# Driverless cart with part racks

**Who needs it and why**
- Assembly plants that carry heavy kits, plus small parts kept in order, from store to line on foot.
- We want a battery-driven cart that follows tape on the floor and carries a two-tier rack.

**What it must do**
- Carry 400 kg: 3,600 N in a marked area of the deck, 25 kg on the lower tier and 10 kg on the upper.
- Run at 50 m/min, forwards only, for 8 hours per charge.
- Offer 18 places for bonded part nests, each with a flat of at least 75 x 60 mm.
- Front edges to reach over: 800 to 1,000 mm high below, 1,100 to 1,400 mm above. At least 130 mm free above the lower places.

**Where it works**
- Indoors, on level floors with sills and dips of up to 8 mm, among people.
- Lanes 850 mm wide. Parking bay 1,850 mm long and 1,600 mm high.
- Magnetic tape 30 to 50 mm wide, with markers beside it.
- The rack must take the plants' 28 mm tube accessories, and users must be able to rebuild it with hand tools.

**Safety and service**
- ISO 3691-4; charging in place to IEC 62485-3.
- Stop within 0.6 m from full speed, laden.
- Empty, it must not tip under 200 N sideways at 1.2 m height.
- One person can free and push a dead cart without tools.
- Empty mass at most 200 kg; nothing lifted out in routine service over 25 kg.

**Business**
- 120 carts a year.
- Making cost at most €9,000; tooling at most €50,000 in all.
- We are a small trolley and racking maker. We have no press tools, and our edge-rounding drum takes pieces up to 300 mm long.

---

**What the floor and the load ask**

I start with the pull. I allow 586 kg for the laden cart, 20 kg of it ballast. Rolling at 2 % takes about 115 N and accelerating at 0.3 m/s² another 175 N, so 290 N, or 22 N m on a 150 mm wheel. One driven wheel can give that if enough weight stays on it, on an uneven floor, with the payload well behind it.

The lane sets the width. I want the scanner's field 100 mm wider than the cart on each side, so 650 mm would fill an 850 mm lane. I take a 550 mm hull, which leaves room for tracking error.

The simplest layout is a tricycle: one steered drive wheel in front and two fixed wheels behind. It needs no suspension, but its base is narrow where the empty cart's weight lies, about 92 mm from the tipping line. With 1,630 N of weight before ballast it would tip at 1,630 x 0.092 / 1.2 = 125 N, and the brief asks for 200 N. Two castors at the front corners widen that to about 196 mm, or 265 N.

Now five wheels share the floor, and the drive wheel must not hang in a dip. A sprung drive wheel needs 667 / 0.6 = 1,110 N for its peak pull, but the empty cart has only about 940 N at its front, so the spring would lift the castors. I use a rocker instead. The castors sit at its nose, the drive unit at its tail, and the hull rests on two pins between them. The castor axles trail 130 mm ahead of the pins and the drive wheel is 70 mm behind, so with the castors trailing the wheel takes 130 / 200 = 65 % of the pins' load. With 400 kg in the middle of the long deck panel it carries about 670 + 724 = 1,394 N and grips with 835 N. The rocker's 3.2 degrees each way let the wheel follow 10 mm up or down.

The same rocker frees a dead cart. A star knob on the deck turns an M12 screw that draws the tail up through a thrust bearing. After about 14 turns the drive wheel is off the floor and the cart rolls on its other four wheels.

**The drive unit under the hood**

The traction motor with gearhead and brake is 175 mm long. In line with the axle it would reach 252 mm from the steering axis, and the rocker's arms stand at 218 mm. So it lies beside the wheel and drives it by a toothed belt, 24 to 40 teeth. The 16 N m gearhead then gives 26.7 N m at the wheel, or about 25 after losses, against the 22 needed, and 187 rpm becomes 112 rpm, or 53 m/min. The 2 N m brake loads the belt most: 2 x 16 / 0.0306 = 1,050 N, where the belt may pull 1,200 N.

For steering, turning the tread on the spot takes about 0.6 x 1,780 x 0.050 / 4 = 13 N m with the payload further forward. A 6 N m gearmotor walks a 20-tooth pinion round a fixed 80-tooth gear and gives 24 N m, or about 20 after losses, at 90 degrees a second. A crossed roller ring carries weight and tilt. Its hollow hub passes six cables, which run in free loops under the lid before they are gripped in the fixed walls.

The rocker is 8 and 5 mm laser-cut steel, welded and zinc plated. The carrier plate and cheeks are milled aluminium, because bearings and dowels need true seats. Gears, axle and pins are machined from C45. The pinion and belt guards are printed in nylon, one of each per cart.

**Hull, deck and batteries**

At 120 a year without press tools, the hull is 2.5 mm steel, laser cut and folded into one inverted channel, then welded to flat walls and folded members. A tube frame with cladding would need more cuts and more fixture work. Blanks over 300 mm don't fit the drum, so they are brushed while flat. A steel plate of 500 x 340 x 15 mm, welded under the floor below the batteries, is the ballast: 20 kg, level with the hull's lower edge.

The long deck panel covers the battery bay and carries the 3,600 N. As a bare 2 mm sheet, resting on all four edges of the 394 x 456 mm opening, it would see about 0.36 x 0.020 x 394² / 2² = 280 MPa in bending, where DC01 may yield from 140 MPa. So two folded hat ribs are spot welded under it. Flat bars on edge stiffen the deck along the opening.

The cost aim decides the batteries. Lithium would be lighter, but the mass limit doesn't demand it, so I take gel lead-acid. Two 12 V, 70 Ah units hold 1,680 Wh; eight hours at an estimated 135 W use 1,080 Wh. Each weighs 21 kg, where a single 24 V block would weigh 42 kg and break the lifting limit. Slots in the far wall let charging gas out above the batteries: 23 cm² in and 41 cm² out, where the standard asks for 13 each way.

**A rack that users can rebuild**

The 28 mm tube is given. A welded rack would be stiff and cheap, but nobody could alter it with hand tools. So I saw aluminium tube to length, anodise it and join it with screwed clamps. There are 53 clamps a cart, or 12,720 halves a year, which justifies moulds in glass-filled nylon. The tooling limit buys perhaps seven simple moulds at €7,000: four clamp halves, the grip sleeve, the part holder and its white block. Post caps, at 360 a year, don't earn an eighth, so they are printed, as are the tray rests and rail clips. Some supports are cut from acetal plate.

The upper tier hangs from the three rear posts alone, so no front post stands before the hands. Struts reach forward and sloping arms brace them. The trays slope 15 and 28 degrees toward the worker.

**Stopping, wiring and build**

I buy the scanner, safety relay, drivers, contactor, buttons and castors. The relay reads both stop buttons, the scanner and two steering switches in two channels, and cuts torque and brake supply itself. The drivers, relay, branch fuses and controller stand on one plate that lifts out through the short deck opening. Motor and signal leads pass the walls in separate windows.

The frame is welded and coated first. Rocker, turntable, carrier and wheel set then go in from below, in that order. Electrics and hood follow, then batteries, covers and rack. For a battery change, the long panel, the straps, the battery plug and the pole leads come off, and the batteries lift straight up.

**Check against the brief**

- **Payload:** the drive has the pull for 400 kg. The deck and both tiers are to be load tested.
- **Speed:** met, 53 m/min available. **Eight hours:** not shown yet. Rolling laden alone takes 115 x 0.83 = 96 W at the wheel, so the 135 W must be worked out with drive losses and electronics, then tested over a shift.
- **Places:** met, 18 with flats of about 84 x 66 mm against 75 x 60. Front edges to reach over are at 906 mm (800 to 1,000 asked) and 1,258 mm (1,100 to 1,400), with about 155 mm free above the lower places against 130.
- **Size:** met. Length is 1,640 mm over scanner and rear stop button, height 1,417 mm, in a bay of 1,850 and 1,600 mm. Width is 555 mm, so the field takes 755 mm of the lane.
- **Sills and dips:** the wheels follow them, with 10 mm of travel against 8, and the belt guard clears the floor by 19.5 mm. Starting against a square 8 mm sill is missed: the laden rear wheels need about 0.56 x 3,700 = 2,070 N, and the drive peaks at 667 N. Crossing with a run-up is to be tested. No wheel that fits would cure the start, so I ask the buyer whether such sills may get ramps of 1 in 10, which take 370 + 115 = 485 N.
- **Tape:** the 176 mm sensor board spans 50 mm tape and 63 mm on each side for the markers; tracking and marker reading are to be tested.
- **Tube and rebuilding:** met, 28 mm tube in screwed clamps.
- **ISO 3691-4:** to be assessed and tested. **IEC 62485-3:** vent area met, 23 cm² at the inlet against 13; the standard's other rules are still to be assessed.
- **Stopping:** 711 N on 586 kg gives about 0.29 m plus reaction time; to be tested.
- **Tipping:** not settled. Against 200 N I calculate 218 N at 165 kg and 245 N at 186 kg with the castors at their worst, turned inward. From about 195 N, or 175 N on the lighter cart, the wheels on one side lift and the cart leans 4.5 degrees until the rocker meets its stop. With the weight about 260 mm up, that costs 21 of the 178 mm to the tipping line. Without ballast, a cart of 145 kg would then tip at 1,422 x 0.157 / 1.2 = 186 N. The plate under the floor adds 196 x 0.195 / 1.2 = 32 N. The lighter cart's 9 % margin rests on estimates of mass and height. To be tested; if it falls short, the plate must grow.
- **Dead cart:** freed by hand without tools; the pushing force is to be tested.
- **Mass:** I estimate 165 to 186 kg with the ballast. The upper figure leaves only 14 kg to the limit of 200 kg, too little for an estimate, so the parts' masses must be added up before release; the first cart will be weighed.
- **Service lifts:** met, 21 kg.
- **Cost and tooling:** not costed. Folded sheet, gel batteries and moulds only for repeated pieces serve them. Both need quotes before release: seven moulds at my €7,000 would leave €1,000 of the tooling limit.

Some weak spots stay open. The empty cart skids in an emergency stop, because the brake exceeds its grip. Laden, the margin under braking is only a few percent, so a load set behind the panel's middle can skid too. The scanner's protective field must therefore outreach the longest way from detection to standstill, measured empty and with the load furthest back; if the laden stop takes over 0.6 m, the marked area must end further forward. On a twisted floor one of the five wheels may carry little: a castor or a rear wheel, since the rocker keeps the drive wheel's share of the pins' load.

Still missing from the model that follows, and holding up its release: the sums of power and mass, the quotes for cost and tooling, the ballast that the tipping test must confirm, the field and load area that the skid tests fix, and the buyer's answer on the sill ramps.

design.py (build123d, millimetres) builds the pieces and their assembly, and ends with product, the parts list, where each made piece names the folder of its shop programs. Its other words: bodies: what moves as one, the first standing still; joins: how the copies of a body hold; joints: a tree, each at 0 in the pose drawn; stops: copies that meet at the end of a range; couples: gears, screws, belts and cables; rolls: how it runs on the floor; cables: drawn only; order: each copy with the way it comes from, and how far; show: about six seconds of the product at work; along: threaded on before the wire is fixed; carries: the load of its use; yearly: how many are made in a year; spec: the ratings, loads, sizes and flows of such a product; drives: what moves each axis; tools: tool points with their payload. Part 1 of 5:

FILE: design.py
"""Tape-guided factory cart with a two-tier tube rack. x runs from the front face to the rear, z up from the floor."""
import math

from build123d import *


# ---- Hull
# Every sheet-metal blank over 300 long is brushed on both faces while it is flat, which rounds its cut edges 0.3 to 0.5
LENGTH, WIDTH, DECK, CLEARANCE = 1500, 550, 290, 25
SHEET = 2.5  # hull, walls and cross members
HEAVY = 5  # bridges and foot plates
INNER = WIDTH - 2 * SHEET
UNDER_DECK = DECK - SHEET
DECK_FRONT, NOSE = 392, 146
NEAR_STEPS = [(0, NOSE), (73, 170), (152, 170), (160, 204), (277, 259), (DECK_FRONT, 259)]
FAR_STEPS = [(0, NOSE), (125, 272), (DECK_FRONT, 272)]
BULKHEAD_X, REAR_BULKHEAD_X, FLOOR_Z = 566, 1292, 40
FLOOR_TOP = FLOOR_Z + SHEET
BALLAST_X, BALLAST = 1030, (500, 340, FLOOR_Z - CLEARANCE)  # 20 kg of steel under the floor, against tipping
MEMBER_WIDTH, MEMBER_DEPTH = 60, 20
BEARER, BEARER_Y = (25, 5), 234  # flat bars on edge, on both sides of the battery opening
SCALLOP, SCALLOP_PITCH = (60, 8), 170  # in their upper edges, between the ribs: charging gas passes under the deck
CLINCH = {3: (4.2, 6.3, 1.5), 4: (5.4, 7.9, 2), 5: (6.4, 8.7, 2)}  # self-clinching nuts by thread: hole, then diameter and height of the body
WELD_NUT = {8: (10.5, 14, 6.5), 10: (12.5, 17, 8), 12: (14.8, 19, 10)}  # DIN 929 by thread: hole, width across flats, height

# ---- Red covers: middle and length along x
COVER = 2
SHORT_BAY, LONG_BAY, TAIL_BAY = (657, 232), (1068, 460), (1425, 106)
PANEL_WIDTH, PANEL_SCREWS = 490, 428
HATCH_Z, HATCH_HEIGHT, HATCH_SCREWS = 206, 122, 78
SCREW_INSET = 17
OPENING_INSET, OPENING_WIDTH, HATCH_OPENING = 33, 456, 92
TAIL_OPENING = (80, 390)
RIB, RIB_FLANGE, RIB_T, RIB_PITCH, RIB_PLAY = (70, 22), 14, 1.5, 190, 2  # hat sections under the long deck panel, which bears the payload
CHARGE_SLOT, CHARGE_SLOT_ROUND = (41, 20), 1.5  # 2 mm all round the charger's plug
VENT, VENT_PITCH, VENTS, VENT_Z = (36, 6), 16, 11, 80  # air inlet, 23 cm2
OUTLET, OUTLET_Z = (22, 6), 269  # outlets above the batteries' tops, 41 cm2; IEC 62485-3 asks for 13

# ---- White hood
HOOD_SHEET, HOOD_BEND = 1.5, 3
HOOD_FRONT, HOOD_REAR, HOOD_WIDTH, HOOD_APRON = SHEET, 387, 486, 130
LID_TOP, LID_SKIRT = 282, 22
LID_PLAY, LID_LEDGE, LID_LEDGE_X = 1, 14, (60, 377)  # play at the two skirts without screws, and the flanges that the lid lies on
LID_SCREW_Z, LID_SCREW_Y, LID_SCREW_X = 267, 170, (180, 350)
HOOD_FOOT_X, HOOD_SCREW_X, HOOD_SCREW_Y = (215, 375), (260, 355), 258
APRON_SCREW_Y, APRON_SCREW_Z = 215, 138
SWITCH_X, SWITCH_Z, SWITCH_PLATE, SWITCH_HOLES = 97, 210, 64, 48
DISPLAY_AT, DISPLAY, DISPLAY_BODY, DISPLAY_SCREWS = (189, -182), (104, 30), (84, 24), 95
BUTTON_Z, BUTTON_HOLE = 226, 22.3  # above the scanner's window; IEC 60947-5-1 mounting hole
HORN_Y, LAMP_Y = -75, -130  # in the hood's front
START_Y, RESET_Y, REAR_LAMP_Y = -120, -75, 130  # in the rear wall, out of the cart's path and of the scanner's field
REAR_STOP_Z = 235
SCANNER_X, SCANNER_Y, SCANNER_Z, SCANNER_SCREWS = -52, 150, 100, 60
SCANNER_BRACKET_Z, GLAND_AT, SCANNER_CLIP_Z = 72, (55, 100), 190  # its lead goes through the front wall, under the window

# ---- Support wheels
CASTOR_X, CASTOR_Y, CASTOR_HEIGHT, CASTOR_D, CASTOR_TRAIL, CASTOR_HOLES = 112, 165, 155, 125, 38, (80, 60)
REAR_X, REAR_Y, REAR_HEIGHT, REAR_D, REAR_HOLES = 1380, 225, 155, 125, (80, 60)
CASTOR_BRIDGE, REAR_BRIDGE, BRIDGE_DEPTH = 90, 132, 30

# ---- Rocker, with the front castors at one end and the drive unit at the other: the drive wheel bears 65 % of what the hull lays on the pivots
PIVOT_X, PIVOT_Z = 280, 70  # at the height of the axles, so that pull and braking hardly shift the load
ROCK = 3.2  # degrees each way: the drive wheel follows the floor 10 mm above or below the other wheels
ROCKER_Y, ROCKER_T, ROCKER_BOSS = 218, 8, 24  # inner face of an arm, its thickness, and its reach round the pin
ROCKER_WINDOW = [(225, 193), (282, 115), (425, 193)]
DRIVE_BRIDGE_X, LIFT_BRIDGE_X = (250, 199), (450, 532)  # free edge, and outside of the leg
PILLOW_Y, PILLOW_HEIGHT, PILLOW_FOOT, PILLOW_BOLTS, PILLOW_BODY = 251, 33.3, (127, 38, 14), 95, (63.4, 20)  # foot, bolts and shaft height of a UCP204
PILLOW_BORE, PILLOW_RING_D, PILLOW_RING, GRUB_INSET, GRUB_ANGLE = 20, 28.2, (18.3, 12.7), 4.8, 60  # its inner ring, inboard and outboard of the middle
PIN_FLATS, PIN_SPIGOT, PIN_LENGTH, PIN_THREAD, PIN_CORE = 30, 7, 39, 24, (8.5, 29)
PIN_COLLAR = PILLOW_Y - PILLOW_RING[0] - ROCKER_Y - ROCKER_T
PIN_WASHER, PILLOW_WASHER = (10.5, 28, 4), (10.5, 20, 2)  # DIN 6340 and ISO 7089 M10
SIDE_MEMBER_X, SIDE_MEMBER_Y, SIDE_MEMBER_HEIGHT = 195, 232, 56
SIDE_MEMBER_Z = PIVOT_Z + PILLOW_HEIGHT
HOOD_SEAT = SIDE_MEMBER_Z + SIDE_MEMBER_HEIGHT

# ---- Wheel lift: the knob on the deck winds the rocker's tail up, and the cart is pushed by hand on its four free wheels
LIFT_AT, KNOB_D, KNOB_HEIGHT, KNOB_HUB, KNOB_BORE = (495, -55), 63, 42, (20, 21), (10, 22)  # DIN 6336
KNOB_PIN, KNOB_PIN_Z = (4, 20, 0.8), 10  # ISO 8752: diameter, length and wall
LIFT_D, LIFT_PITCH, LIFT_THREAD, LIFT_HEAD, LIFT_SLOT = 12, 1.75, 42, (26.8, 6), (32, 14)  # M12, greased
THRUST, THRUST_BALL, THRUST_BALLS, THRUST_WASHER = (12, 26, 9), 4.76, 11, 3.2  # 51101
THRUST_SEAT = THRUST[0] + 0.01  # j6, for the shaft washer
CUP_D, CUP_BORE, CUP_TOP, CUP_CROWN = 32, 27, 5, 60  # the lift washer is a cup over that bearing, crowned so that the tilted bridge bears near its middle
LIFT_SEAL, LIFT_GROOVE = (24, 1.5), (24.5, 2)  # O-ring, and its groove in the screw's head
LIFT_MEMBER_X, LIFT_MEMBER, LIFT_BELLY = 477, (80, 32), (46, 170, 205)  # its legs are deeper in the middle, where the cables pass: depth, and y at both ends of the slope

# ---- Drive unit, about its steering axis
DRIVE_X = 350
SLIP = 0.03  # on the diameter, wherever a piece slides on to be centred
WHEEL_D, WHEEL_WIDTH = 150, 50
AXLE_Z = WHEEL_D / 2
CARRIER_Z, CARRIER_T = 172, 12
CARRIER_TOP = CARRIER_Z + CARRIER_T
CARRIER_OUTLINE = [(-145, -12), (-104, -54), (-32, -131), (32, -131), (58, -54), (58, 80), (-58, 80), (-104, 54), (-145, 12)]
HUB_FLANGE, HUB_FLANGE_D, HUB_PILOT, HUB_NECK, HUB_BORE = 9, 76, 4, 40, 28
RING_Z, RING_BORE, RING_D, RING_WIDTH, RING_SPLIT = CARRIER_TOP + HUB_FLANGE, 55, 120, 15, 85
INNER_CIRCLE, OUTER_CIRCLE, GEAR_CIRCLE = 65, 105, 138
MOUNT_Z, MOUNT_T, MOUNT_BORE = RING_Z + RING_WIDTH, 8, 90
MOUNT_TOP = MOUNT_Z + MOUNT_T
MODULE, GEAR_TEETH, PINION_TEETH, GEAR_WIDTH, PINION_WIDTH, BACKLASH = 2, 80, 20, 14, 10, 0.1
PINION_Y = -MODULE * (GEAR_TEETH + PINION_TEETH) / 2
PINION_HUB, PINION_HUB_D, PINION_BORE = 9, 32, 12
PINION_Z = MOUNT_Z - GEAR_WIDTH - PINION_HUB
STEER_PILOT, STEER_CIRCLE, STEER_RANGE = 32, 44, 90
GUARD_RADII, GUARD_ANGLE, GUARD_WALL, GUARD_HEIGHT, GUARD_LUG, GUARD_SCREWS = (84, 124.5), 19, 1.5, 22.5, 4, (76, -84)
STOP_R, STOP_PIN, BUFFER, BUFFER_ANGLE = 133, 10, (6.4, 15, 12), 82
STOP_PIN_SEAT, DOWEL, DOWEL_SEAT = 9.96, 6, 5.97  # undersize reamers, for a press fit
DOWEL_SLOT, GEAR_DOWEL_ANGLE = (8, DOWEL + SLIP), 30  # of two dowels, one centres a piece in a reamed hole and the other clocks it in a slot
ENCODER_D, ENCODER_HEIGHT, ENCODER_GAP, READER_Y, READER_SCREWS = 81.5, 18, 0.6, 58, 28
CAM_R, CAM_WIDTH, CAM_ANGLE, CAM_TONGUE, CAM_SCREWS = 100, 20, 100, (64, 62), (48, 71)  # the tongue's width and inner edge; the screws' distance and y
STRAIGHT, PROXIMITY, PROXIMITY_GAP = 6, (12, 45), 1.5  # within so many degrees of straight ahead, both steering switches see the cam
MOUNT_BOLTS = (236, 230)
CHEEK_T, CHEEK_WIDTH, CHEEK_TOE, EAR_WIDTH, EAR_HEIGHT, EAR_SCREWS, CHEEK_DOWELS = 20, 64, 37, 104, 18, 84, 40
CHEEK_RISE, DOWEL_DEPTH = CARRIER_Z - AXLE_Z, 14
IDLE_CHEEK_Y, DRIVE_CHEEK_Y = -36, 49  # their inner faces
BEARING_BORE, BEARING_D, BEARING_WIDTH, BEARING_SPLIT, BEARING_LIP = 20, 47, 14, 28.6, 41  # 6204
BEARING_SENSOR, WHEEL_CLIP_RISE, WHEEL_CLIP_THREAD = (46.5, 6.2), 58, (8, 12)  # the idle bearing's pulse sensor; its lead's clip, and the depths of thread and core there
JOURNAL, BEARING_SEAT = BEARING_BORE + 0.01, BEARING_D + 0.01  # k6 and H7: only the ring that turns against the load is pressed
WHEEL_BORE, COLLAR_D, PULLEY_BORE, MOTOR_SHAFT = 25, 28, 18, 16
SPACER_BORE, SPACER_WIDTH = 20.2, -IDLE_CHEEK_Y - WHEEL_WIDTH / 2
WHEEL_KEY, PULLEY_KEY, MOTOR_KEY, STEER_KEY = (8, 7, 40, 4), (6, 6, 36, 3.5), (5, 5, 32, 3), (4, 4, 16, 2.5)  # DIN 6885 A: width, height, length, depth in the shaft
KEY_ROOM = 0.3  # over a key, in its hub
MOTOR_PLATE_Y, MOTOR_PLATE_T, MOTOR_PLATE_SCREWS = DRIVE_CHEEK_Y + CHEEK_T, 8, (44, 52)
WASHER = (6.4, 12, 1.6)  # ISO 7089 M6
MOTOR_FRAME, MOTOR_PILOT, MOTOR_SCREWS = 80, 50, 66
BELT_PITCH, BELT_TEETH, BELT_WIDTH, BIG_TEETH, SMALL_TEETH, BELT_CENTRES = 8, 64, 30, 40, 24, 126.36  # HTD 512-8M-30: it may pull 1200 N; the brake asks 1050 N, the drive's peak 980
BELT_LAND, BELT_BACK, BELT_TOOTH, BELT_TOOTH_SINK, BELT_PLAY = 0.69, 1.55, 2.4, 0.8, 0.2  # from the pitch line; a tooth's radius, and its middle under the land
PULLEY_Y, PULLEY_HUB, PULLEY_LENGTH = MOTOR_PLATE_Y + MOTOR_PLATE_T + 2, 10, 45
KEY_HOLE = 12  # in the wheel pulley, over each of the motor plate's screws
TENSION_X, TENSION_RISE, TENSION_BLOCK, TENSION_SCREWS, TENSION_EAR = -22, 65, (16, 12, 32), 18, (6, 36, 72)  # the ear's two edges and its top
BELT_GUARD_RADII, BELT_GUARD_SHIFT, BELT_GUARD_RIM, BELT_GUARD_TOP = (55.5, 37), 3, 11, 50.5  # heights from the motor plate
BELT_GUARD_POSTS, BELT_GUARD_POST_D, BELT_GUARD_SEAT = [(74, -14), (74, 14)], 13, 10
SENSOR_X, SENSOR_Z, SENSOR_BOX, SENSOR_WALL = -122, 25, (36, 200, 20), 2
SENSOR_SCREWS, SENSOR_BOARD, SENSOR_BOARD_SCREWS, SENSOR_BOSS, SENSOR_PLUG_Y = 188, (28, 176), (18, 168), 6, 35
SENSOR_SHEET, SENSOR_WEB_X, SENSOR_FIX, SENSOR_CABLE_Z = 3, -95, (-76, 38), 95
BOARD_T = 1.6

# ---- Batteries and electrical plate
BATTERY, BATTERY_POLE, BATTERY_GRIP, BATTERY_GRIP_Z = (170, 260, 210), (50, 100), (90, 20, 30), 165
POLE, POLE_FUSE, POLE_FUSE_REACH = (26, 26, 18), (32, 66, 26), 50  # the main fuse sits on the plus pole
FOAM, FOAM_GAP = (20, 200, 4.5), 3  # strips that the batteries squeeze by a third
BATTERY_PITCH = BATTERY[0] + FOAM_GAP
TRAY_INSIDE = 2 * BATTERY_PITCH + FOAM_GAP
TRAY_T, STRAP_WIDTH, STRAP_SCREW_Y = 2, 30, 152
BATTERY_Z = FLOOR_TOP + TRAY_T
PLATE_X, PLATE, PLATE_T = SHORT_BAY[0], (160, 420), 2  # it passes the short deck opening, and all its terminals lie under that
PLATE_TOP = FLOOR_TOP + PLATE_T
PLATE_SCREWS = [(PLATE_X + x, y) for x in (-72, 72) for y in (-203, 203)]
FUSE_AT, FUSE = (PLATE_X, -188), (90, 34, 26)
CONTACTOR_AT, CONTACTOR = (PLATE_X - 28, -146), (70, 40, 70)
RESISTOR_AT, RESISTOR = (PLATE_X + 47, -146), (30, 32, 16)
TRACTION_DRIVER_AT, TRACTION_DRIVER = (PLATE_X, -100), (120, 38, 90)
STEERING_DRIVER_AT, STEERING_DRIVER = (PLATE_X, -58), (120, 30, 70)
CONTROLLER_AT, CONTROLLER, CONTROLLER_SCREWS, STANDOFF = (PLATE_X, 163), (130, 90), (120, 80), 8
CONTROLLER_PLUGS = {"display": (-54, -22), "encoder": (-54, 0), "sensor": (-54, 22), "horn": (-28, 36), "lamp": (-10, 36), "start": (8, 36), "rear lamp": (26, 36), "relay": (54, 12), "supply": (54, -18), "bus": (-10, -36)}
LUG, LUG_T = 12, 3  # fixing lugs at both ends of a device
RAIL_AT, RAIL_LENGTH, RAIL_SCREWS = (PLATE_X, 38), 150, 138
PLUS_BLOCK_Y, MINUS_BLOCK_Y, STEERING_FUSE_Y, CONTROL_FUSE_Y, LOGIC_FUSE_Y, DIODE_Y, RELAY_Y = -22, 8, 28, 38, 48, 58, 87
BLOCK, RAIL_FUSE, RELAY = (70, 28, 48), (62, 8, 56), (100, 45, 110)
SOCKET, SOCKET_POLES, SOCKET_SCREWS, SOCKET_FIX = (37, 60, 16), 22, 19, 22  # 50 A battery connector with two pilot contacts
SOCKET_Y = -WIDTH / 2 + SOCKET[1] / 2
SOCKET_MOUTH, BATTERY_PLUG = (10, 8, 12), 48
BATTERY_SOCKET_AT = (LONG_BAY[0], -200, 140)  # upright behind the long hatch

# ---- Cable ways
CABLE_CLIP, CABLE_CLIP_BASE, CABLE_CLIP_RISE = (22, 25, 10), (26, 26, 2), 20  # its ring, its pad, and the ring's middle above the wall
LANE_Y, HOOD_LANE_Y, LANE_Z = INNER / 2 - CABLE_CLIP_RISE, HOOD_WIDTH / 2 - HOOD_SHEET - CABLE_CLIP_RISE, 242  # the cables along both sides
HOOD_CLIPS_X, HULL_CLIPS_X = (220, 345), (860, 1080)
P_CLIP, P_CLIP_SCREW, P_CLIP_END = (5, 10, 1.2), 10.5, 15.5  # bore, width and band; from the cable to the screw and to the legs' end
FLOOR_CLIPS_X, CROSSING_X, CROSSING_CLIPS_Y = (1030, 900), 770, (-150, -30)  # the battery leads lie on the floor, and the minus lead crosses it
POWER_PORT, SIGNAL_PORT = (-LANE_Y, LANE_Z), (LANE_Y, LANE_Z)  # y and z in the bulkheads
WINDOW_Z, WINDOW_HEIGHT, WINDOW_LIP = 257, 15, 2  # the drive unit's cables pass both legs of the lift member and the bulkhead in line, in oval grommets
DRIVE_WINDOW, FEEDBACK_WINDOW = (-107, 36), (128, 64)  # y and length
SIDE_GROMMET, SENSOR_GROMMET = (28, 2), (12, 1)  # panel hole, and size of the lips
GLAND_HOLE = 12.2
TRACTION_CABLE, STEERING_CABLE, FEEDBACK_CABLE, POWER_WIRE, SIGNAL_CABLE, CONTROL_WIRE = 9, 8, 6, 5, 4.5, 3
# Each cable's own hole in a grommet: its place from the middle, and its diameter.
DRIVE_HOLES = {"steering": (-7, 0, STEERING_CABLE), "traction": (7, 0, TRACTION_CABLE)}
FEEDBACK_HOLES = {name: (8 * k, 0, FEEDBACK_CABLE if name == "feedback" else SIGNAL_CABLE) for k, name in enumerate(("right", "encoder", "left", "brake", "feedback", "wheel", "sensor"), -3)}
HUB_HOLES = {"traction": (4.5, -6.5, TRACTION_CABLE), "steering": (-6.5, -4.5, STEERING_CABLE), "brake": (9.5, 2.5, SIGNAL_CABLE), "feedback": (2.5, 8.5, FEEDBACK_CABLE), "wheel": (0, 1, SIGNAL_CABLE), "sensor": (-6.5, 6.5, SIGNAL_CABLE)}
POWER_HOLES = {"to switch": (4, -4, POWER_WIRE), "from switch": (-4, 4, POWER_WIRE)}
SIGNAL_HOLES = {name: (*spot, SIGNAL_CABLE) for name, spot in {"display": (-6, -5), "scanner": (-6, 5), "horn": (0, 0), "stop": (6, -5), "lamp": (6, 5)}.items()}
TAIL_HOLES = {name: (*spot, SIGNAL_CABLE) for name, spot in {"reset": (-5, 3), "rear lamp": (-3, -5), "rear stop": (5, -3), "start": (3, 5)}.items()}
ONE_HOLE = {"cable": (0, 0, SIGNAL_CABLE)}
INSERT_Z, INSERT_HEIGHT = 192, 10

# ---- Rack
TUBE, TUBE_WALL = 28, 1.5
POSTS_X, POST_Y = (467, 807, 1335), 195
FOOT, FOOT_BOLTS, SOCKET_D, SOCKET_WALL, SOCKET_HEIGHT = (54, 110), 76, 38.1, 4.8, 90
SET_SCREW_Z = 55
POST_Z = DECK + HEAVY
CLAMP_RUN, CLAMP_REACH, CLAMP_D = 42, 65, 36
CLAMP_GAP, CLAMP_SCREW_X, CLAMP_WELL, CLAMP_SEAT, CLAMP_PILOT, TUBE_END = 1, 23, 4.5, 8, 5.3, 33
GATE_X, GATE_LAND = 16.2, 2.6  # a flat on the barrel's end, where the gate is trimmed and its vestige meets nothing
TEE, CROSS = (1,), (1, -1)  # the ways that a clamp's branches point
SLEEVE_WALL, SLEEVE_FLANGE, SLEEVE_FLANGE_D = 1, 5, 37
SLEEVE_GRIP, SLEEVE_BEAD = 0.5, (0.8, 4)  # tight on its tube; height and width of the bead that keys it in the clamp
ARM_OFFSET = 93
ARMS_X = (POSTS_X[0] + ARM_OFFSET, POSTS_X[1] - ARM_OFFSET, POSTS_X[1] + ARM_OFFSET, POSTS_X[2] - ARM_OFFSET)
LOW_TIE_Z, HIGH_TIE_Z, ARM_RAIL_Z, FRONT_RAIL_Z, BACK_RAIL_Z = 415, 760, 817, 863, 980
STRUT_Z, STOP_RAIL_Z, STUB_Y, MID_RAIL_Y = 1174, 1234, -90, 25
LOWER_SLOPE, UPPER_SLOPE = 15, 28
UPPER_EDGE = (-60, 1200)  # y and z of the upper tray's front corner
CLIP_RISE, CLIP_WIDTH, REST_Y, ARM_REST_ALONG = 30, 20, -8, 315
SADDLE_WIDTH, SADDLE_EAR, SADDLE_CAP, SADDLE_SCREWS, SADDLE_PILOT = 52, 16, 20, 40, (3.3, 14)
CLIPS_X, CLIP_PILOT = (604, 1058, 1200), (3.8, 14.5)
SHELF_X, SHELF_LENGTH, SHELF_T, SHELF_LIP, NEST_T = 900, 910, 2, 18, 6
LOWER_OVERHANG, UPPER_DEPTH = 15, 318
LOWER_FLANGE = 34
HOLDER_PITCH, HOLDERS_IN_ROW, LOWER_ROWS, UPPER_ROWS = 158, 6, (96,), (121, 269)
HOLDER_WIDTH, HOLDER_NOSE, HOLDER_TAIL, HOLDER_FOOT, HOLDER_HEIGHT, HOLDER_SCREW = 62, 34, 45, 10, 37, -16
HOLDER_WALL, HOLDER_PEG, BLOCK_BOSS, BLOCK_PEG = 2.5, 31, (-11, 22), (13, 22)
INSIDE_ROUND, OUTSIDE_ROUND = HOLDER_WALL / 2, 1.5  # wherever two walls of the holder or the white block meet
HOLDER_RIB, NOSE_RIB, PEG_RIB = 1.2, 55.6, 57.8  # thickness at the tip, and the two lengths
PAD, WHITE_BLOCK = (62, 46, 8), (88, 70, 12)
PAD_HOLE, PAD_LEAD, PAD_ROUND = 9, 3, 5


def sin(degrees):
    return math.sin(math.radians(degrees))


def cos(degrees):
    return math.cos(math.radians(degrees))


def tan(degrees):
    return math.tan(math.radians(degrees))


def rocked(x, z, degrees):
    """How high the rocker's level z lies at x, when its tail is up by so many degrees."""
    return PIVOT_Z + (z - PIVOT_Z) / cos(degrees) + (x - PIVOT_X) * tan(degrees)


# The rocker's stops: its tail drops on the lift washer, whose crown bears on both edges of the slot, and its spurs rise against the lift member's rear leg.
CROWN_AT_SLOT = math.sqrt(CUP_CROWN ** 2 - (LIFT_SLOT[1] / 2) ** 2)
LIFT_LOW, LIFT_HIGH = (rocked(LIFT_AT[0], MOUNT_TOP - CROWN_AT_SLOT, way * ROCK) + CUP_CROWN - CUP_TOP - THRUST[2] for way in (-1, 1))  # of the screw's head, where the bearing lies
KNOB_Z = DECK + WELD_NUT[12][2]  # wound down for driving, the knob's hub stands on the weld nut
LIFT_SHANK, LIFT_END = KNOB_Z - LIFT_LOW, KNOB_BORE[1] - 1
SPUR_TOP = PIVOT_Z + (UNDER_DECK - LIFT_MEMBER[1] - rocked(LIFT_MEMBER_X + LIFT_MEMBER[0] / 2, PIVOT_Z, ROCK)) * cos(ROCK)
LIFT_TURN = round(360 * (LIFT_HIGH - LIFT_LOW) / LIFT_PITCH)

ARM_BACK_Z = ARM_RAIL_Z + 2 * POST_Y * tan(LOWER_SLOPE)
TOP_RAIL_Z = UPPER_EDGE[1] + (POST_Y - UPPER_EDGE[0]) * tan(UPPER_SLOPE) - CLIP_RISE / cos(UPPER_SLOPE)
LOWER_SHELF = Location((SHELF_X, -POST_Y, FRONT_RAIL_Z), (LOWER_SLOPE, 0, 0)) * Pos(0, -LOWER_OVERHANG, CLIP_RISE)
UPPER_SHELF = Location((SHELF_X, *UPPER_EDGE), (UPPER_SLOPE, 0, 0))
BACK_RAIL = (LOWER_SHELF.inverse() * Pos(SHELF_X, POST_Y, BACK_RAIL_Z)).position  # as the lower tray sees it
LOWER_DEPTH = BACK_RAIL.Y - CLIP_RISE
TOP_RAIL_ALONG = (UPPER_SHELF.inverse() * Pos(SHELF_X, POST_Y, TOP_RAIL_Z)).position.Y
CAP_RISE = CLIP_RISE / cos(LOWER_SLOPE) - CLAMP_RUN / 2
REST_RISE = UPPER_EDGE[1] + (REST_Y - UPPER_EDGE[0]) * tan(UPPER_SLOPE) - STRUT_Z
ARM_REST_RISE = CLIP_RISE + (FRONT_RAIL_Z - ARM_RAIL_Z) * cos(LOWER_SLOPE)
ARM_RESTS = [(x - SHELF_X, ARM_REST_ALONG) for x in ARMS_X]
LOWER_FIXINGS = [(x - SHELF_X, LOWER_OVERHANG + CLIP_RISE * tan(LOWER_SLOPE)) for x in POSTS_X] + ARM_RESTS
UPPER_FIXINGS = [(x - SHELF_X, (REST_Y - UPPER_EDGE[0]) / cos(UPPER_SLOPE)) for x in POSTS_X] + [(x - SHELF_X, TOP_RAIL_ALONG) for x in CLIPS_X]

UP, DOWN, FORE, AFT, NEAR, FAR = (0, 0, 1), (0, 0, -1), (-1, 0, 0), (1, 0, 0), (0, -1, 0), (0, 1, 0)
ON = (Align.CENTER, Align.CENTER, Align.MIN)
UNDER = (Align.CENTER, Align.CENTER, Align.MAX)


def at(x, y, z, axis=UP):
    """A place whose z points along axis."""
    return Plane((x, y, z), x_dir=(0, 1, 0) if abs(axis[0]) > 0.99 else (1, 0, 0), z_dir=axis).location


def corners(dx, dy, x=0, y=0):
    return [(x + i * dx / 2, y + j * dy / 2) for i in (-1, 1) for j in (-1, 1)]


def circle_of(diameter, count, start=0):
    return [(diameter / 2 * cos(start + 360 * k / count), diameter / 2 * sin(start + 360 * k / count)) for k in range(count)]


def lugs_of(centre, size):
    return [(centre[0] + side * (size[0] + LUG) / 2, centre[1]) for side in (-1, 1)]


def key_top(size, bore):
    return bore / 2 - size[3] + size[1]


def holder_spots(rows):
    return [((k - (HOLDERS_IN_ROW - 1) / 2) * HOLDER_PITCH, row) for row in rows for k in range(HOLDERS_IN_ROW)]


DECK_SCREWS = [p for x, length in (SHORT_BAY, LONG_BAY, TAIL_BAY) for p in corners(length - 2 * SCREW_INSET, PANEL_SCREWS, x)]
SIDE_SCREWS = [p for x, length in (SHORT_BAY, LONG_BAY) for p in corners(length - 2 * SCREW_INSET, HATCH_SCREWS, x, HATCH_Z)]
POSTS = [(x, y) for y in (-POST_Y, POST_Y) for x in POSTS_X]
FOOT_HOLES = [(x, y + side * FOOT_BOLTS / 2) for x, y in POSTS for side in (-1, 1)]
STRAP_SCREWS = corners(BATTERY_PITCH, 2 * STRAP_SCREW_Y, LONG_BAY[0])
PILLOW_HOLES, HOOD_HOLES = corners(PILLOW_BOLTS, 2 * PILLOW_Y, PIVOT_X), [(x, side * HOOD_SCREW_Y) for x in HOOD_SCREW_X for side in (-1, 1)]
APRON_HOLES = [(side * APRON_SCREW_Y, APRON_SCREW_Z) for side in (-1, 1)]
BUFFERS = [(STOP_R * cos(BUFFER_ANGLE), side * STOP_R * sin(BUFFER_ANGLE)) for side in (-1, 1)]
CHEEKS_Y = (IDLE_CHEEK_Y - CHEEK_T / 2, DRIVE_CHEEK_Y + CHEEK_T / 2)
EAR_HOLES = [(side * EAR_SCREWS / 2, y) for y in CHEEKS_Y for side in (-1, 1)]
DOWEL_HOLES = [(side * CHEEK_DOWELS / 2, CHEEKS_Y[1]) for side in (-1, 1)]  # the idle cheek has none: it settles against the axle's stack
STEER_HOLES = [(x, PINION_Y + y) for x, y in circle_of(STEER_CIRCLE, 4, 45)]
INNER_HOLES, OUTER_HOLES, GEAR_HOLES = circle_of(INNER_CIRCLE, 8, 22.5), circle_of(OUTER_CIRCLE, 8, 22.5), circle_of(GEAR_CIRCLE, 6)
READER_HOLES = [(side * READER_SCREWS / 2, READER_Y) for side in (-1, 1)]
GEAR_DOWELS = circle_of(GEAR_CIRCLE, 2, GEAR_DOWEL_ANGLE)
TENSION_HOLES = [(TENSION_X, TENSION_RISE + side * TENSION_SCREWS / 2) for side in (-1, 1)]
GUARD_HOLES, CAM_HOLES = ([(side * apart / 2, y) for side in (-1, 1)] for apart, y in (GUARD_SCREWS, CAM_SCREWS))
PROXIMITY_HOLES = [(side * CAM_R * sin(CAM_ANGLE / 2 - STRAIGHT), CAM_R * cos(CAM_ANGLE / 2 - STRAIGHT)) for side in (-1, 1)]  # the first alone sees the cam in a left bend, the second in a right one
WHEEL_CLIP_HOLE = (P_CLIP_SCREW, WHEEL_CLIP_RISE)
SENSOR_HOLES = [(SENSOR_FIX[0], side * SENSOR_FIX[1]) for side in (-1, 1)]
LUG_HOLES = [hole for unit in ((TRACTION_DRIVER_AT, TRACTION_DRIVER), (STEERING_DRIVER_AT, STEERING_DRIVER), (CONTACTOR_AT, CONTACTOR), (RESISTOR_AT, RESISTOR), (FUSE_AT, FUSE)) for hole in lugs_of(*unit)]
RAIL_HOLES = [(RAIL_AT[0], RAIL_AT[1] + side * RAIL_SCREWS / 2) for side in (-1, 1)]
PLUS_LEAD_Y, MINUS_LEAD_Y = (BATTERY_SOCKET_AT[1] + side * SOCKET_POLES / 2 for side in (-1, 1))
FLOOR_CLIPS = [Location((x, y, FLOOR_TOP), (0, 0, turn)) for x, y, turn in (
    *[(x, y, turn) for x in FLOOR_CLIPS_X for y, turn in ((PLUS_LEAD_Y, -90), (MINUS_LEAD_Y, 90))], (CROSSING_X, PLUS_LEAD_Y, -90), *[(CROSSING_X, y, 180) for y in CROSSING_CLIPS_Y])]
FLOOR_CLIP_HOLES = [tuple((place * Pos(P_CLIP_SCREW, 0)).position)[:2] for place in FLOOR_CLIPS]


# ---------------------------------------------------------------- Sketches that several pieces share
def folded(points, t, radius=None):
    """Section of a strip, t thick, folded along the centre line through points. The inside radius is t unless given."""
    with BuildSketch() as section:
        with BuildLine():
            FilletPolyline(*points, radius=(radius or t) + t / 2)
        trace(line_width=t)
    return section.sketch


def channel(width, depth, t, radius=None):
    """A folded channel by its outside sizes, its back on 0 and its legs down."""
    half = (width - t) / 2
    return folded([(-half, -depth), (-half, -t / 2), (half, -t / 2), (half, -depth)], t, radius)


def cable_windows(z):
    """The two windows for the drive unit's cables, in a wall across the cart."""
    with BuildSketch() as windows:
        for y, length in (DRIVE_WINDOW, FEEDBACK_WINDOW):
            with Locations((y, z)):
                SlotOverall(length, WINDOW_HEIGHT)
    return windows.sketch


def lathed(points):
    """Half section (radius, height) of a piece that is round about z."""
    with BuildSketch(Plane.XZ) as section:
        Polygon(*points, align=None)
    return section.sketch


def round_two(big, small, centres):
    """What a band encloses that lies round two circles, the big one on the origin and the small one on +x."""
    lean = math.degrees(math.asin((big - small) / centres))
    a, b = (big * sin(lean), big * cos(lean)), (centres + small * sin(lean), small * cos(lean))
    with BuildSketch() as outline:
        with BuildLine():
            Line(a, b)
            ThreePointArc(b, (centres + small, 0), (b[0], -b[1]))
            Line((b[0], -b[1]), (a[0], -a[1]))
            ThreePointArc((a[0], -a[1]), (-big, 0), a)
        make_face()
    return outline.sketch


def involute(teeth):
    """Outline of a 20 degree spur gear with one tooth on +x."""
    pitch = MODULE * teeth / 2
    base, tip, root = pitch * cos(20), pitch + MODULE, pitch - 1.25 * MODULE

    def half_angle(r):
        pressure = math.acos(min(base / r, 1))
        return math.degrees((math.pi * MODULE / 2 - BACKLASH) / (2 * pitch) + tan(20) - math.radians(20) - math.tan(pressure) + pressure)

    low = max(base, root)
    flank = [(r, half_angle(r)) for r in [root] * (root < base) + [low + (tip - low) * k / 4 for k in range(5)]]
    tooth = [(r, -a) for r, a in flank] + flank[::-1]
    with BuildSketch() as outline:
        Polygon(*[(r * cos(a + 360 * k / teeth), r * sin(a + 360 * k / teeth)) for k in range(teeth) for r, a in tooth], align=None)
    return outline.sketch


# ---------------------------------------------------------------- Welded frame
def make_hull():
    with BuildPart() as hull:
        extrude(Plane.YZ * Pos(0, DECK) * channel(WIDTH, DECK - CLEARANCE, SHEET), amount=LENGTH, dir=AFT)
        for steps, way in ((NEAR_STEPS, NEAR), (FAR_STEPS, FAR)):  # the sides step down beside the hood
            with BuildSketch(Plane.XZ):
                Polygon(*steps, (DECK_FRONT, DECK), (0, DECK), align=None)
            extrude(amount=WIDTH / 2, dir=way, mode=Mode.SUBTRACT)
        with BuildSketch(Plane.XY.offset(UNDER_DECK)):
            for x, length in (SHORT_BAY, LONG_BAY):
                with Locations((x, 0)):
                    RectangleRounded(length - 2 * OPENING_INSET, OPENING_WIDTH, 8)
            with Locations((TAIL_BAY[0], 0)):
                RectangleRounded(*TAIL_OPENING, 8)
            with Locations(*DECK_SCREWS):
                Circle(CLINCH[5][0] / 2)
            with Locations(*FOOT_HOLES):
                Circle(9 / 2)
            with Locations(LIFT_AT):
                Circle(WELD_NUT[12][0] / 2)
        extrude(amount=SHEET, mode=Mode.SUBTRACT)
        with BuildSketch(Plane.XZ.offset(INNER / 2)):
            for x, length in (SHORT_BAY, LONG_BAY):
                with Locations((x, HATCH_Z)):
                    RectangleRounded(length - 2 * OPENING_INSET, HATCH_OPENING, 8)
            with Locations(*SIDE_SCREWS):
                Circle(CLINCH[5][0] / 2)
        extrude(amount=SHEET, mode=Mode.SUBTRACT)
        with BuildSketch(Plane.XZ.offset(-WIDTH / 2)):  # a driver reaches the lid's screws
            with Locations(*[(x, LID_SCREW_Z + 5) for x in LID_SCREW_X]):
                SlotOverall(26, 16, rotation=90)
            with Locations((SHORT_BAY[0] + 3 * VENT_PITCH, VENT_Z)), GridLocations(VENT_PITCH, 0, VENTS, 1):  # air for drivers and batteries
                SlotOverall(*VENT, rotation=90)
            for x, count in ((SHORT_BAY[0], VENTS), (LONG_BAY[0], 2 * VENTS)):  # charging gas leaves each bay at the top
                with Locations((x, OUTLET_Z)), GridLocations(VENT_PITCH, 0, count, 1):
                    SlotOverall(*OUTLET, rotation=90)
        extrude(amount=SHEET, mode=Mode.SUBTRACT)
    return hull.part


def cross_wall(top):
    """Outline of a wall between the hull's sides; its upper corners clear the hull's bends."""
    with BuildSketch() as wall:
        with Locations((0, (CLEARANCE + top) / 2)):
            Rectangle(INNER, top - CLEARANCE)
        if top == UNDER_DECK:
            chamfer(wall.vertices().group_by(Axis.Y)[-1], SHEET)
    return wall.sketch


def make_front_wall():
    with BuildPart() as wall:
        with BuildSketch(Plane.YZ):
            add(cross_wall(NOSE))
            with Locations((SCANNER_Y, SCANNER_BRACKET_Z)), GridLocations(SCANNER_SCREWS, 0, 2, 1):
                Circle(CLINCH[5][0] / 2, mode=Mode.SUBTRACT)
            with Locations(*APRON_HOLES):
                Circle(6 / 2, mode=Mode.SUBTRACT)
            with Locations(GLAND_AT):
                Circle(GLAND_HOLE / 2, mode=Mode.SUBTRACT)
        extrude(amount=SHEET)
    return wall.part


def make_bulkhead():
    with BuildPart() as wall:
        with BuildSketch(Plane.YZ):
            add(cross_wall(UNDER_DECK))
            add(cable_windows(WINDOW_Z), mode=Mode.SUBTRACT)
            with Locations(POWER_PORT, SIGNAL_PORT):
                Circle(SIDE_GROMMET[0] / 2, mode=Mode.SUBTRACT)
        extrude(amount=SHEET)
    return wall.part


def make_rear_bulkhead():
    with BuildPart() as wall:
        with BuildSketch(Plane.YZ):
            add(cross_wall(UNDER_DECK))
            with Locations(SIGNAL_PORT):
                Circle(SIDE_GROMMET[0] / 2, mode=Mode.SUBTRACT)
        extrude(amount=SHEET)
    return wall.part


def make_rear_wall():
    with BuildPart() as wall:
        with BuildSketch(Plane.YZ):
            add(cross_wall(UNDER_DECK))
            with Locations(*[(y, REAR_STOP_Z) for y in (0, START_Y, RESET_Y, REAR_LAMP_Y)]):
                Circle(BUTTON_HOLE / 2, mode=Mode.SUBTRACT)
        extrude(amount=SHEET)
    return wall.part


def make_floor():
    with BuildPart() as floor:
        with BuildSketch():
            with Locations(((BULKHEAD_X + SHEET + REAR_BULKHEAD_X) / 2, 0)):
                Rectangle(REAR_BULKHEAD_X - BULKHEAD_X - SHEET, INNER)
            with Locations((PLATE_X, 0)):  # closed by the electrical plate
                RectangleRounded(PLATE[0] - 12, PLATE[1] - 32, 20, mode=Mode.SUBTRACT)
            with Locations((LONG_BAY[0], 0)), GridLocations(BATTERY_PITCH, 0, 2, 1):  # closed by the battery tray
                RectangleRounded(BATTERY[0] - 50, BATTERY[1] - 50, 10, mode=Mode.SUBTRACT)
            with Locations(*PLATE_SCREWS, *STRAP_SCREWS):
                Circle(CLINCH[5][0] / 2, mode=Mode.SUBTRACT)
            with Locations(*FLOOR_CLIP_HOLES):
                Circle(CLINCH[4][0] / 2, mode=Mode.SUBTRACT)
        extrude(amount=SHEET)
    return floor.part


def make_ballast_plate():
    """Welded under the floor; its holes clear the nuts of the battery straps."""
    length, width, t = BALLAST
    with BuildPart() as plate:
        with BuildSketch():
            RectangleRounded(length, width, 5)
            with Locations(*[(x - BALLAST_X, y) for x, y in STRAP_SCREWS]):
                Circle(14 / 2, mode=Mode.SUBTRACT)
        extrude(amount=-t)
    return plate.part


def deck_member(width, depth, feet):
    """A channel under the deck, with the holes for the nuts of two feet at x = feet."""
    with BuildPart() as member:
        extrude(Plane.XZ * channel(width, depth, SHEET), amount=INNER / 2 - SHEET, both=True)
        with Locations((feet, 0)), GridLocations(0, 2 * POST_Y, 1, 2), GridLocations(0, FOOT_BOLTS, 1, 2):
            Hole(WELD_NUT[8][0] / 2)
    return member.part


def make_cross_member():
    return deck_member(MEMBER_WIDTH, MEMBER_DEPTH, 0)


def make_lift_member():
    (width, depth), (belly, inner, outer) = LIFT_MEMBER, LIFT_BELLY
    with BuildPart() as member:
        add(deck_member(width, belly, POSTS_X[0] - LIFT_MEMBER_X))
        with BuildSketch(Plane.YZ):  # the ends stay clear of the rocker's spurs and of the cables along the sides
            Polygon((inner, -belly), (WIDTH / 2, -belly), (WIDTH / 2, -depth), (outer, -depth), align=None)
            mirror(about=Plane.YZ)
            add(cable_windows(WINDOW_Z - UNDER_DECK))
        extrude(amount=width, both=True, mode=Mode.SUBTRACT)
        with Locations((LIFT_AT[0] - LIFT_MEMBER_X, LIFT_AT[1])):
            Hole(WELD_NUT[12][0] / 2)
    return member.part


def make_deck_bearer():
    with BuildPart() as bearer:
        Box(REAR_BULKHEAD_X - POSTS_X[1] - MEMBER_WIDTH / 2, *BEARER, align=(Align.MAX, Align.MAX, Align.CENTER))
        with BuildSketch():
            with Locations((LONG_BAY[0] - REAR_BULKHEAD_X, 0)), GridLocations(SCALLOP_PITCH, 0, 3, 1):
                RectangleRounded(SCALLOP[0], 2 * SCALLOP[1], 4)
        extrude(amount=BEARER[1], both=True, mode=Mode.SUBTRACT)
    return bearer.part


def make_side_member():
    """Closes to a box against the hull's side. Both legs have all holes, so that one piece serves left and right."""
    with BuildPart() as member:
        extrude(Plane.YZ.offset(SIDE_MEMBER_X - PIVOT_X) * channel(SIDE_MEMBER_HEIGHT, INNER / 2 - SIDE_MEMBER_Y, SHEET), amount=BULKHEAD_X - SIDE_MEMBER_X, dir=AFT)
        with BuildSketch(Plane.XZ):
            with Locations((0, SIDE_MEMBER_Y - PILLOW_Y)), GridLocations(PILLOW_BOLTS, 0, 2, 1):
                Circle(WELD_NUT[10][0] / 2)
            with Locations(*[(x - PIVOT_X, SIDE_MEMBER_Y - HOOD_SCREW_Y) for x in HOOD_SCREW_X]):
                Circle(CLINCH[5][0] / 2)
        extrude(amount=SIDE_MEMBER_HEIGHT, both=True, mode=Mode.SUBTRACT)
    return member.part


def make_rear_bridge():
    with BuildPart() as bridge:
        extrude(Plane.XZ * channel(REAR_BRIDGE, BRIDGE_DEPTH, HEAVY), amount=INNER / 2, both=True)
        with GridLocations(0, 2 * REAR_Y, 1, 2), GridLocations(*REAR_HOLES, 2, 2):
            Hole(WELD_NUT[8][0] / 2)
        with BuildSketch():
            SlotOverall(320, 66, rotation=90)
        extrude(amount=-HEAVY, mode=Mode.SUBTRACT)
    return bridge.part


def make_socket_bracket():
    reach = SHORT_BAY[0] - BULKHEAD_X - SHEET
    with BuildPart() as bracket:
        extrude(Plane.XZ * folded([(HEAVY / 2 - reach, -35), (HEAVY / 2 - reach, -HEAVY / 2), (24, -HEAVY / 2)], HEAVY), amount=10, both=True)
        with GridLocations(SOCKET_SCREWS, 0, 2, 1):
            Hole(3 / 2)  # tapped M3
    return bracket.part


def make_plug_bracket():
    """Stands on the floor; the battery socket is screwed to its head."""
    with BuildPart() as bracket:
        with BuildSketch():
            with Locations((0, FLOOR_TOP - BATTERY_SOCKET_AT[2])):
                Rectangle(SOCKET[0], BATTERY_SOCKET_AT[2] - FLOOR_TOP, align=(Align.CENTER, Align.MIN))
        extrude(amount=HEAVY)
        with Locations((0, -SOCKET_FIX)), GridLocations(SOCKET_SCREWS, 0, 2, 1):
            Hole(3 / 2)  # tapped M3
    return bracket.part


# ---------------------------------------------------------------- Rocker
def make_rocker_arm():
    """Flat, about the pivot: a nose for the castor bridge that passes under the main switch, a back for the other two bridges, and a spur at the tail."""
    nose, chin, brow = CASTOR_X - CASTOR_BRIDGE / 2, CASTOR_HEIGHT - 10, CASTOR_HEIGHT + ROCKER_T
    back, tail, keel = MOUNT_TOP + HEAVY, LIFT_BRIDGE_X[1] + HEAVY, PIVOT_Z - ROCKER_BOSS
    outline = [(nose, chin), (nose + CASTOR_BRIDGE, chin), (PIVOT_X - ROCKER_BOSS, keel), (PIVOT_X + ROCKER_BOSS, keel), (tail, MOUNT_TOP - BRIDGE_DEPTH), (tail, SPUR_TOP), (tail - 26, SPUR_TOP),
               (tail - 42, back), (DRIVE_BRIDGE_X[1] - HEAVY, back), (SWITCH_X + 40, brow), (nose, brow)]
    with BuildPart() as arm:
        for points, radius, mode in ((outline, 4, Mode.ADD), (ROCKER_WINDOW, 10, Mode.SUBTRACT)):
            with BuildSketch() as shape:
                Polygon(*[(x - PIVOT_X, z - PIVOT_Z) for x, z in points], align=None)
                fillet(shape.vertices(), radius)
            extrude(amount=ROCKER_T, dir=UP, mode=mode)
        with Locations((0, 0, ROCKER_T)):
            CounterSinkHole(PILLOW_BORE / 2, PILLOW_BORE / 2 + 0.5, counter_sink_angle=90)
    return arm.part


def make_castor_bridge():
    with BuildPart() as bridge:
        Box(CASTOR_BRIDGE, 2 * ROCKER_Y, ROCKER_T, align=ON)
        with GridLocations(0, 2 * CASTOR_Y, 1, 2), GridLocations(*CASTOR_HOLES[::-1], 2, 2):
            Hole(8 / 2)  # tapped M8
    return bridge.part


def rocker_bridge(edge, leg):
    """An angle between the arms, about the steering axis. The mounting plate is bolted under its web."""
    way = math.copysign(1, leg - edge)
    middle = leg - way * HEAVY / 2 - DRIVE_X
    with BuildPart() as bridge:
        extrude(Plane.XZ * folded([(edge - DRIVE_X, HEAVY / 2), (middle, HEAVY / 2), (middle, HEAVY - BRIDGE_DEPTH)], HEAVY), amount=ROCKER_Y, both=True)
        with Locations((way * MOUNT_BOLTS[0] / 2, 0)), GridLocations(0, MOUNT_BOLTS[1], 1, 2):
            Hole(WELD_NUT[10][0] / 2)
    return bridge.part


def make_drive_bridge():
    return rocker_bridge(*DRIVE_BRIDGE_X)


def make_lift_bridge():
    with BuildPart() as bridge:
        add(rocker_bridge(*LIFT_BRIDGE_X))
        with BuildSketch():
            with Locations((LIFT_AT[0] - DRIVE_X, LIFT_AT[1])):  # the rocker swings freely past the lift screw
                SlotOverall(*LIFT_SLOT)
        extrude(amount=HEAVY, mode=Mode.SUBTRACT)
    return bridge.part


def make_pivot_pin():
    """Its spigot lies in the arm, and an M10 screw draws its collar against the arm's outer face."""
    r, core, floor = (PILLOW_BORE - SLIP) / 2, PIN_CORE[0] / 2, PIN_CORE[1] - PIN_SPIGOT
    with BuildPart() as pin:
        with BuildSketch():
            RegularPolygon(PIN_FLATS / 2, 6, major_radius=False)
        extrude(amount=PIN_COLLAR)
        revolve(lathed([(0, -PIN_SPIGOT), (r - 0.5, -PIN_SPIGOT), (r, 0.5 - PIN_SPIGOT), (r, PIN_LENGTH - 1), (r - 1, PIN_LENGTH), (0, PIN_LENGTH)]), Axis.Z)
        revolve(lathed([(0, -PIN_SPIGOT), (5, -PIN_SPIGOT), (5, PIN_THREAD - PIN_SPIGOT), (core, PIN_THREAD - PIN_SPIGOT), (core, floor), (0, floor + core * tan(20))]), Axis.Z, mode=Mode.SUBTRACT)
    return pin.part

def make_lift_screw():
    """The thrust bearing lies on its head, and the knob is pinned to its plain end against the shoulder."""
    r, seat, rim, end, top = LIFT_D / 2, THRUST_SEAT / 2, LIFT_HEAD[0] / 2, (KNOB_BORE[0] - SLIP) / 2, LIFT_SHANK + LIFT_END
    with BuildPart() as spindle:
        revolve(lathed([(0, -LIFT_HEAD[1]), (rim, -LIFT_HEAD[1]), (rim, -0.5), (rim - 0.5, 0), (seat, 0), (seat, THRUST_WASHER), (r, THRUST_WASHER + 1),
                        (r, LIFT_SHANK - 0.5), (r - 0.5, LIFT_SHANK), (end, LIFT_SHANK), (end, top - 0.5), (end - 0.5, top), (0, top)]), Axis.Z)
        with Locations((0, 0, -(LIFT_HEAD[1] + LIFT_GROOVE[1]) / 2)):
            add(ring(LIFT_GROOVE[0], CUP_D, LIFT_GROOVE[1]), mode=Mode.SUBTRACT)
        with Locations(at(0, 0, LIFT_SHANK + KNOB_PIN_Z, FAR)):
            Hole(KNOB_PIN[0] / 2)
    return spindle.part


def make_lift_washer():
    """It stands still under the bridge while the screw turns. Its skirt closes on the head's O-ring, which keeps the grease in and the cup down."""
    bore, skirt = CUP_BORE / 2, THRUST[2] + LIFT_HEAD[1]
    with BuildPart() as cup:
        with Locations((0, 0, -skirt)):
            Cylinder(CUP_D / 2, skirt + CUP_TOP, align=ON)
        with Locations((0, 0, CUP_TOP - CUP_CROWN)):
            Sphere(CUP_CROWN, mode=Mode.INTERSECT)
        revolve(lathed([(0, -skirt), (bore + 0.5, -skirt), (bore, 1 - skirt), (bore, 0), (0, 0)]), Axis.Z, mode=Mode.SUBTRACT)
        Hole((LIFT_D + 0.2) / 2)
    return cup.part


# ---------------------------------------------------------------- Covers and hood
def cover(length, width, screws):
    with BuildPart() as panel:
        with BuildSketch():
            RectangleRounded(length, width, 3)
            with GridLocations(length - 2 * SCREW_INSET, screws, 2, 2):
                Circle(5.5 / 2, mode=Mode.SUBTRACT)
        extrude(amount=COVER)
    return panel.part


def make_short_deck_panel():
    return cover(SHORT_BAY[1], PANEL_WIDTH, PANEL_SCREWS)


def make_long_deck_panel():
    return cover(LONG_BAY[1], PANEL_WIDTH, PANEL_SCREWS)


def make_deck_rib():
    (width, depth), t = RIB, RIB_T
    half = [(width / 2 + RIB_FLANGE, -t / 2), ((width - t) / 2, -t / 2), ((width - t) / 2, t / 2 - depth)]
    with BuildPart() as rib:
        extrude(Plane.XZ * folded(half + [(-x, z) for x, z in half[::-1]], t), amount=OPENING_WIDTH / 2 - RIB_PLAY, both=True)
    return rib.part


def make_tail_deck_panel():
    return cover(TAIL_BAY[1], PANEL_WIDTH, PANEL_SCREWS)


def make_long_hatch():
    return cover(LONG_BAY[1], HATCH_HEIGHT, HATCH_SCREWS)


def make_charge_hatch():
    with BuildPart() as hatch:
        add(cover(SHORT_BAY[1], HATCH_HEIGHT, HATCH_SCREWS))
        with BuildSketch():
            RectangleRounded(*CHARGE_SLOT, CHARGE_SLOT_ROUND)
        extrude(amount=COVER, mode=Mode.SUBTRACT)
    return hatch.part


def make_hood():
    t, seat = HOOD_SHEET, HOOD_SEAT
    side, front, top, hem = (HOOD_WIDTH - t) / 2, HOOD_FRONT + t / 2, LID_TOP - 2 * t - HOOD_BEND - 2, seat + t + HOOD_BEND + 3
    notch, ledge = SIDE_MEMBER_X - 5, LID_TOP - 1.5 * t
    with BuildPart() as hood:
        extrude(Plane.XY.offset(HOOD_APRON) * folded([(HOOD_REAR, -side), (front, -side), (front, side), (HOOD_REAR, side)], t, HOOD_BEND), amount=top - HOOD_APRON, dir=UP)
        with Locations((notch, 0, hem)):  # the sides pass over the side members
            Box(HOOD_REAR, WIDTH, hem, align=(Align.MIN, Align.CENTER, Align.MAX), mode=Mode.SUBTRACT)
        for s in (-1, 1):  # ledges under the lid, and feet on the side members
            extrude(Plane.YZ.offset(LID_LEDGE_X[0]) * folded([(s * side, top), (s * side, ledge), (s * (side - LID_LEDGE), ledge)], t, HOOD_BEND), amount=LID_LEDGE_X[1] - LID_LEDGE_X[0], dir=AFT)
            extrude(Plane.YZ.offset(HOOD_FOOT_X[0]) * folded([(s * side, hem), (s * side, seat + t / 2), (s * (HOOD_SCREW_Y + 9), seat + t / 2)], t, HOOD_BEND), amount=HOOD_FOOT_X[1] - HOOD_FOOT_X[0], dir=AFT)
        with BuildSketch(Plane.XY.offset(seat)):
            with Locations(*HOOD_HOLES):
                Circle(6.5 / 2)
        extrude(amount=t, mode=Mode.SUBTRACT)
        with BuildSketch(Plane.YZ.offset(HOOD_FRONT)):
            with Locations(*[(y, BUTTON_Z) for y in (0, HORN_Y, LAMP_Y)]):
                Circle(BUTTON_HOLE / 2)
            with Locations(*APRON_HOLES):
                Circle(CLINCH[5][0] / 2)
            with Locations((-LID_SCREW_Y, LID_SCREW_Z), (LID_SCREW_Y, LID_SCREW_Z)):
                Circle(CLINCH[4][0] / 2)
        extrude(amount=t, mode=Mode.SUBTRACT)
        with BuildSketch(Plane.XZ.offset(-HOOD_WIDTH / 2)):
            with Locations(*[(x, LID_SCREW_Z) for x in LID_SCREW_X]):
                Circle(CLINCH[4][0] / 2)
        extrude(amount=t, mode=Mode.SUBTRACT)
        with BuildSketch(Plane.XZ.offset(HOOD_WIDTH / 2)):
            with Locations((SWITCH_X, SWITCH_Z)):
                Circle(12 / 2)
                with GridLocations(SWITCH_HOLES, SWITCH_HOLES, 2, 2):
                    Circle(4.5 / 2)
        extrude(amount=-t, mode=Mode.SUBTRACT)
    return hood.part
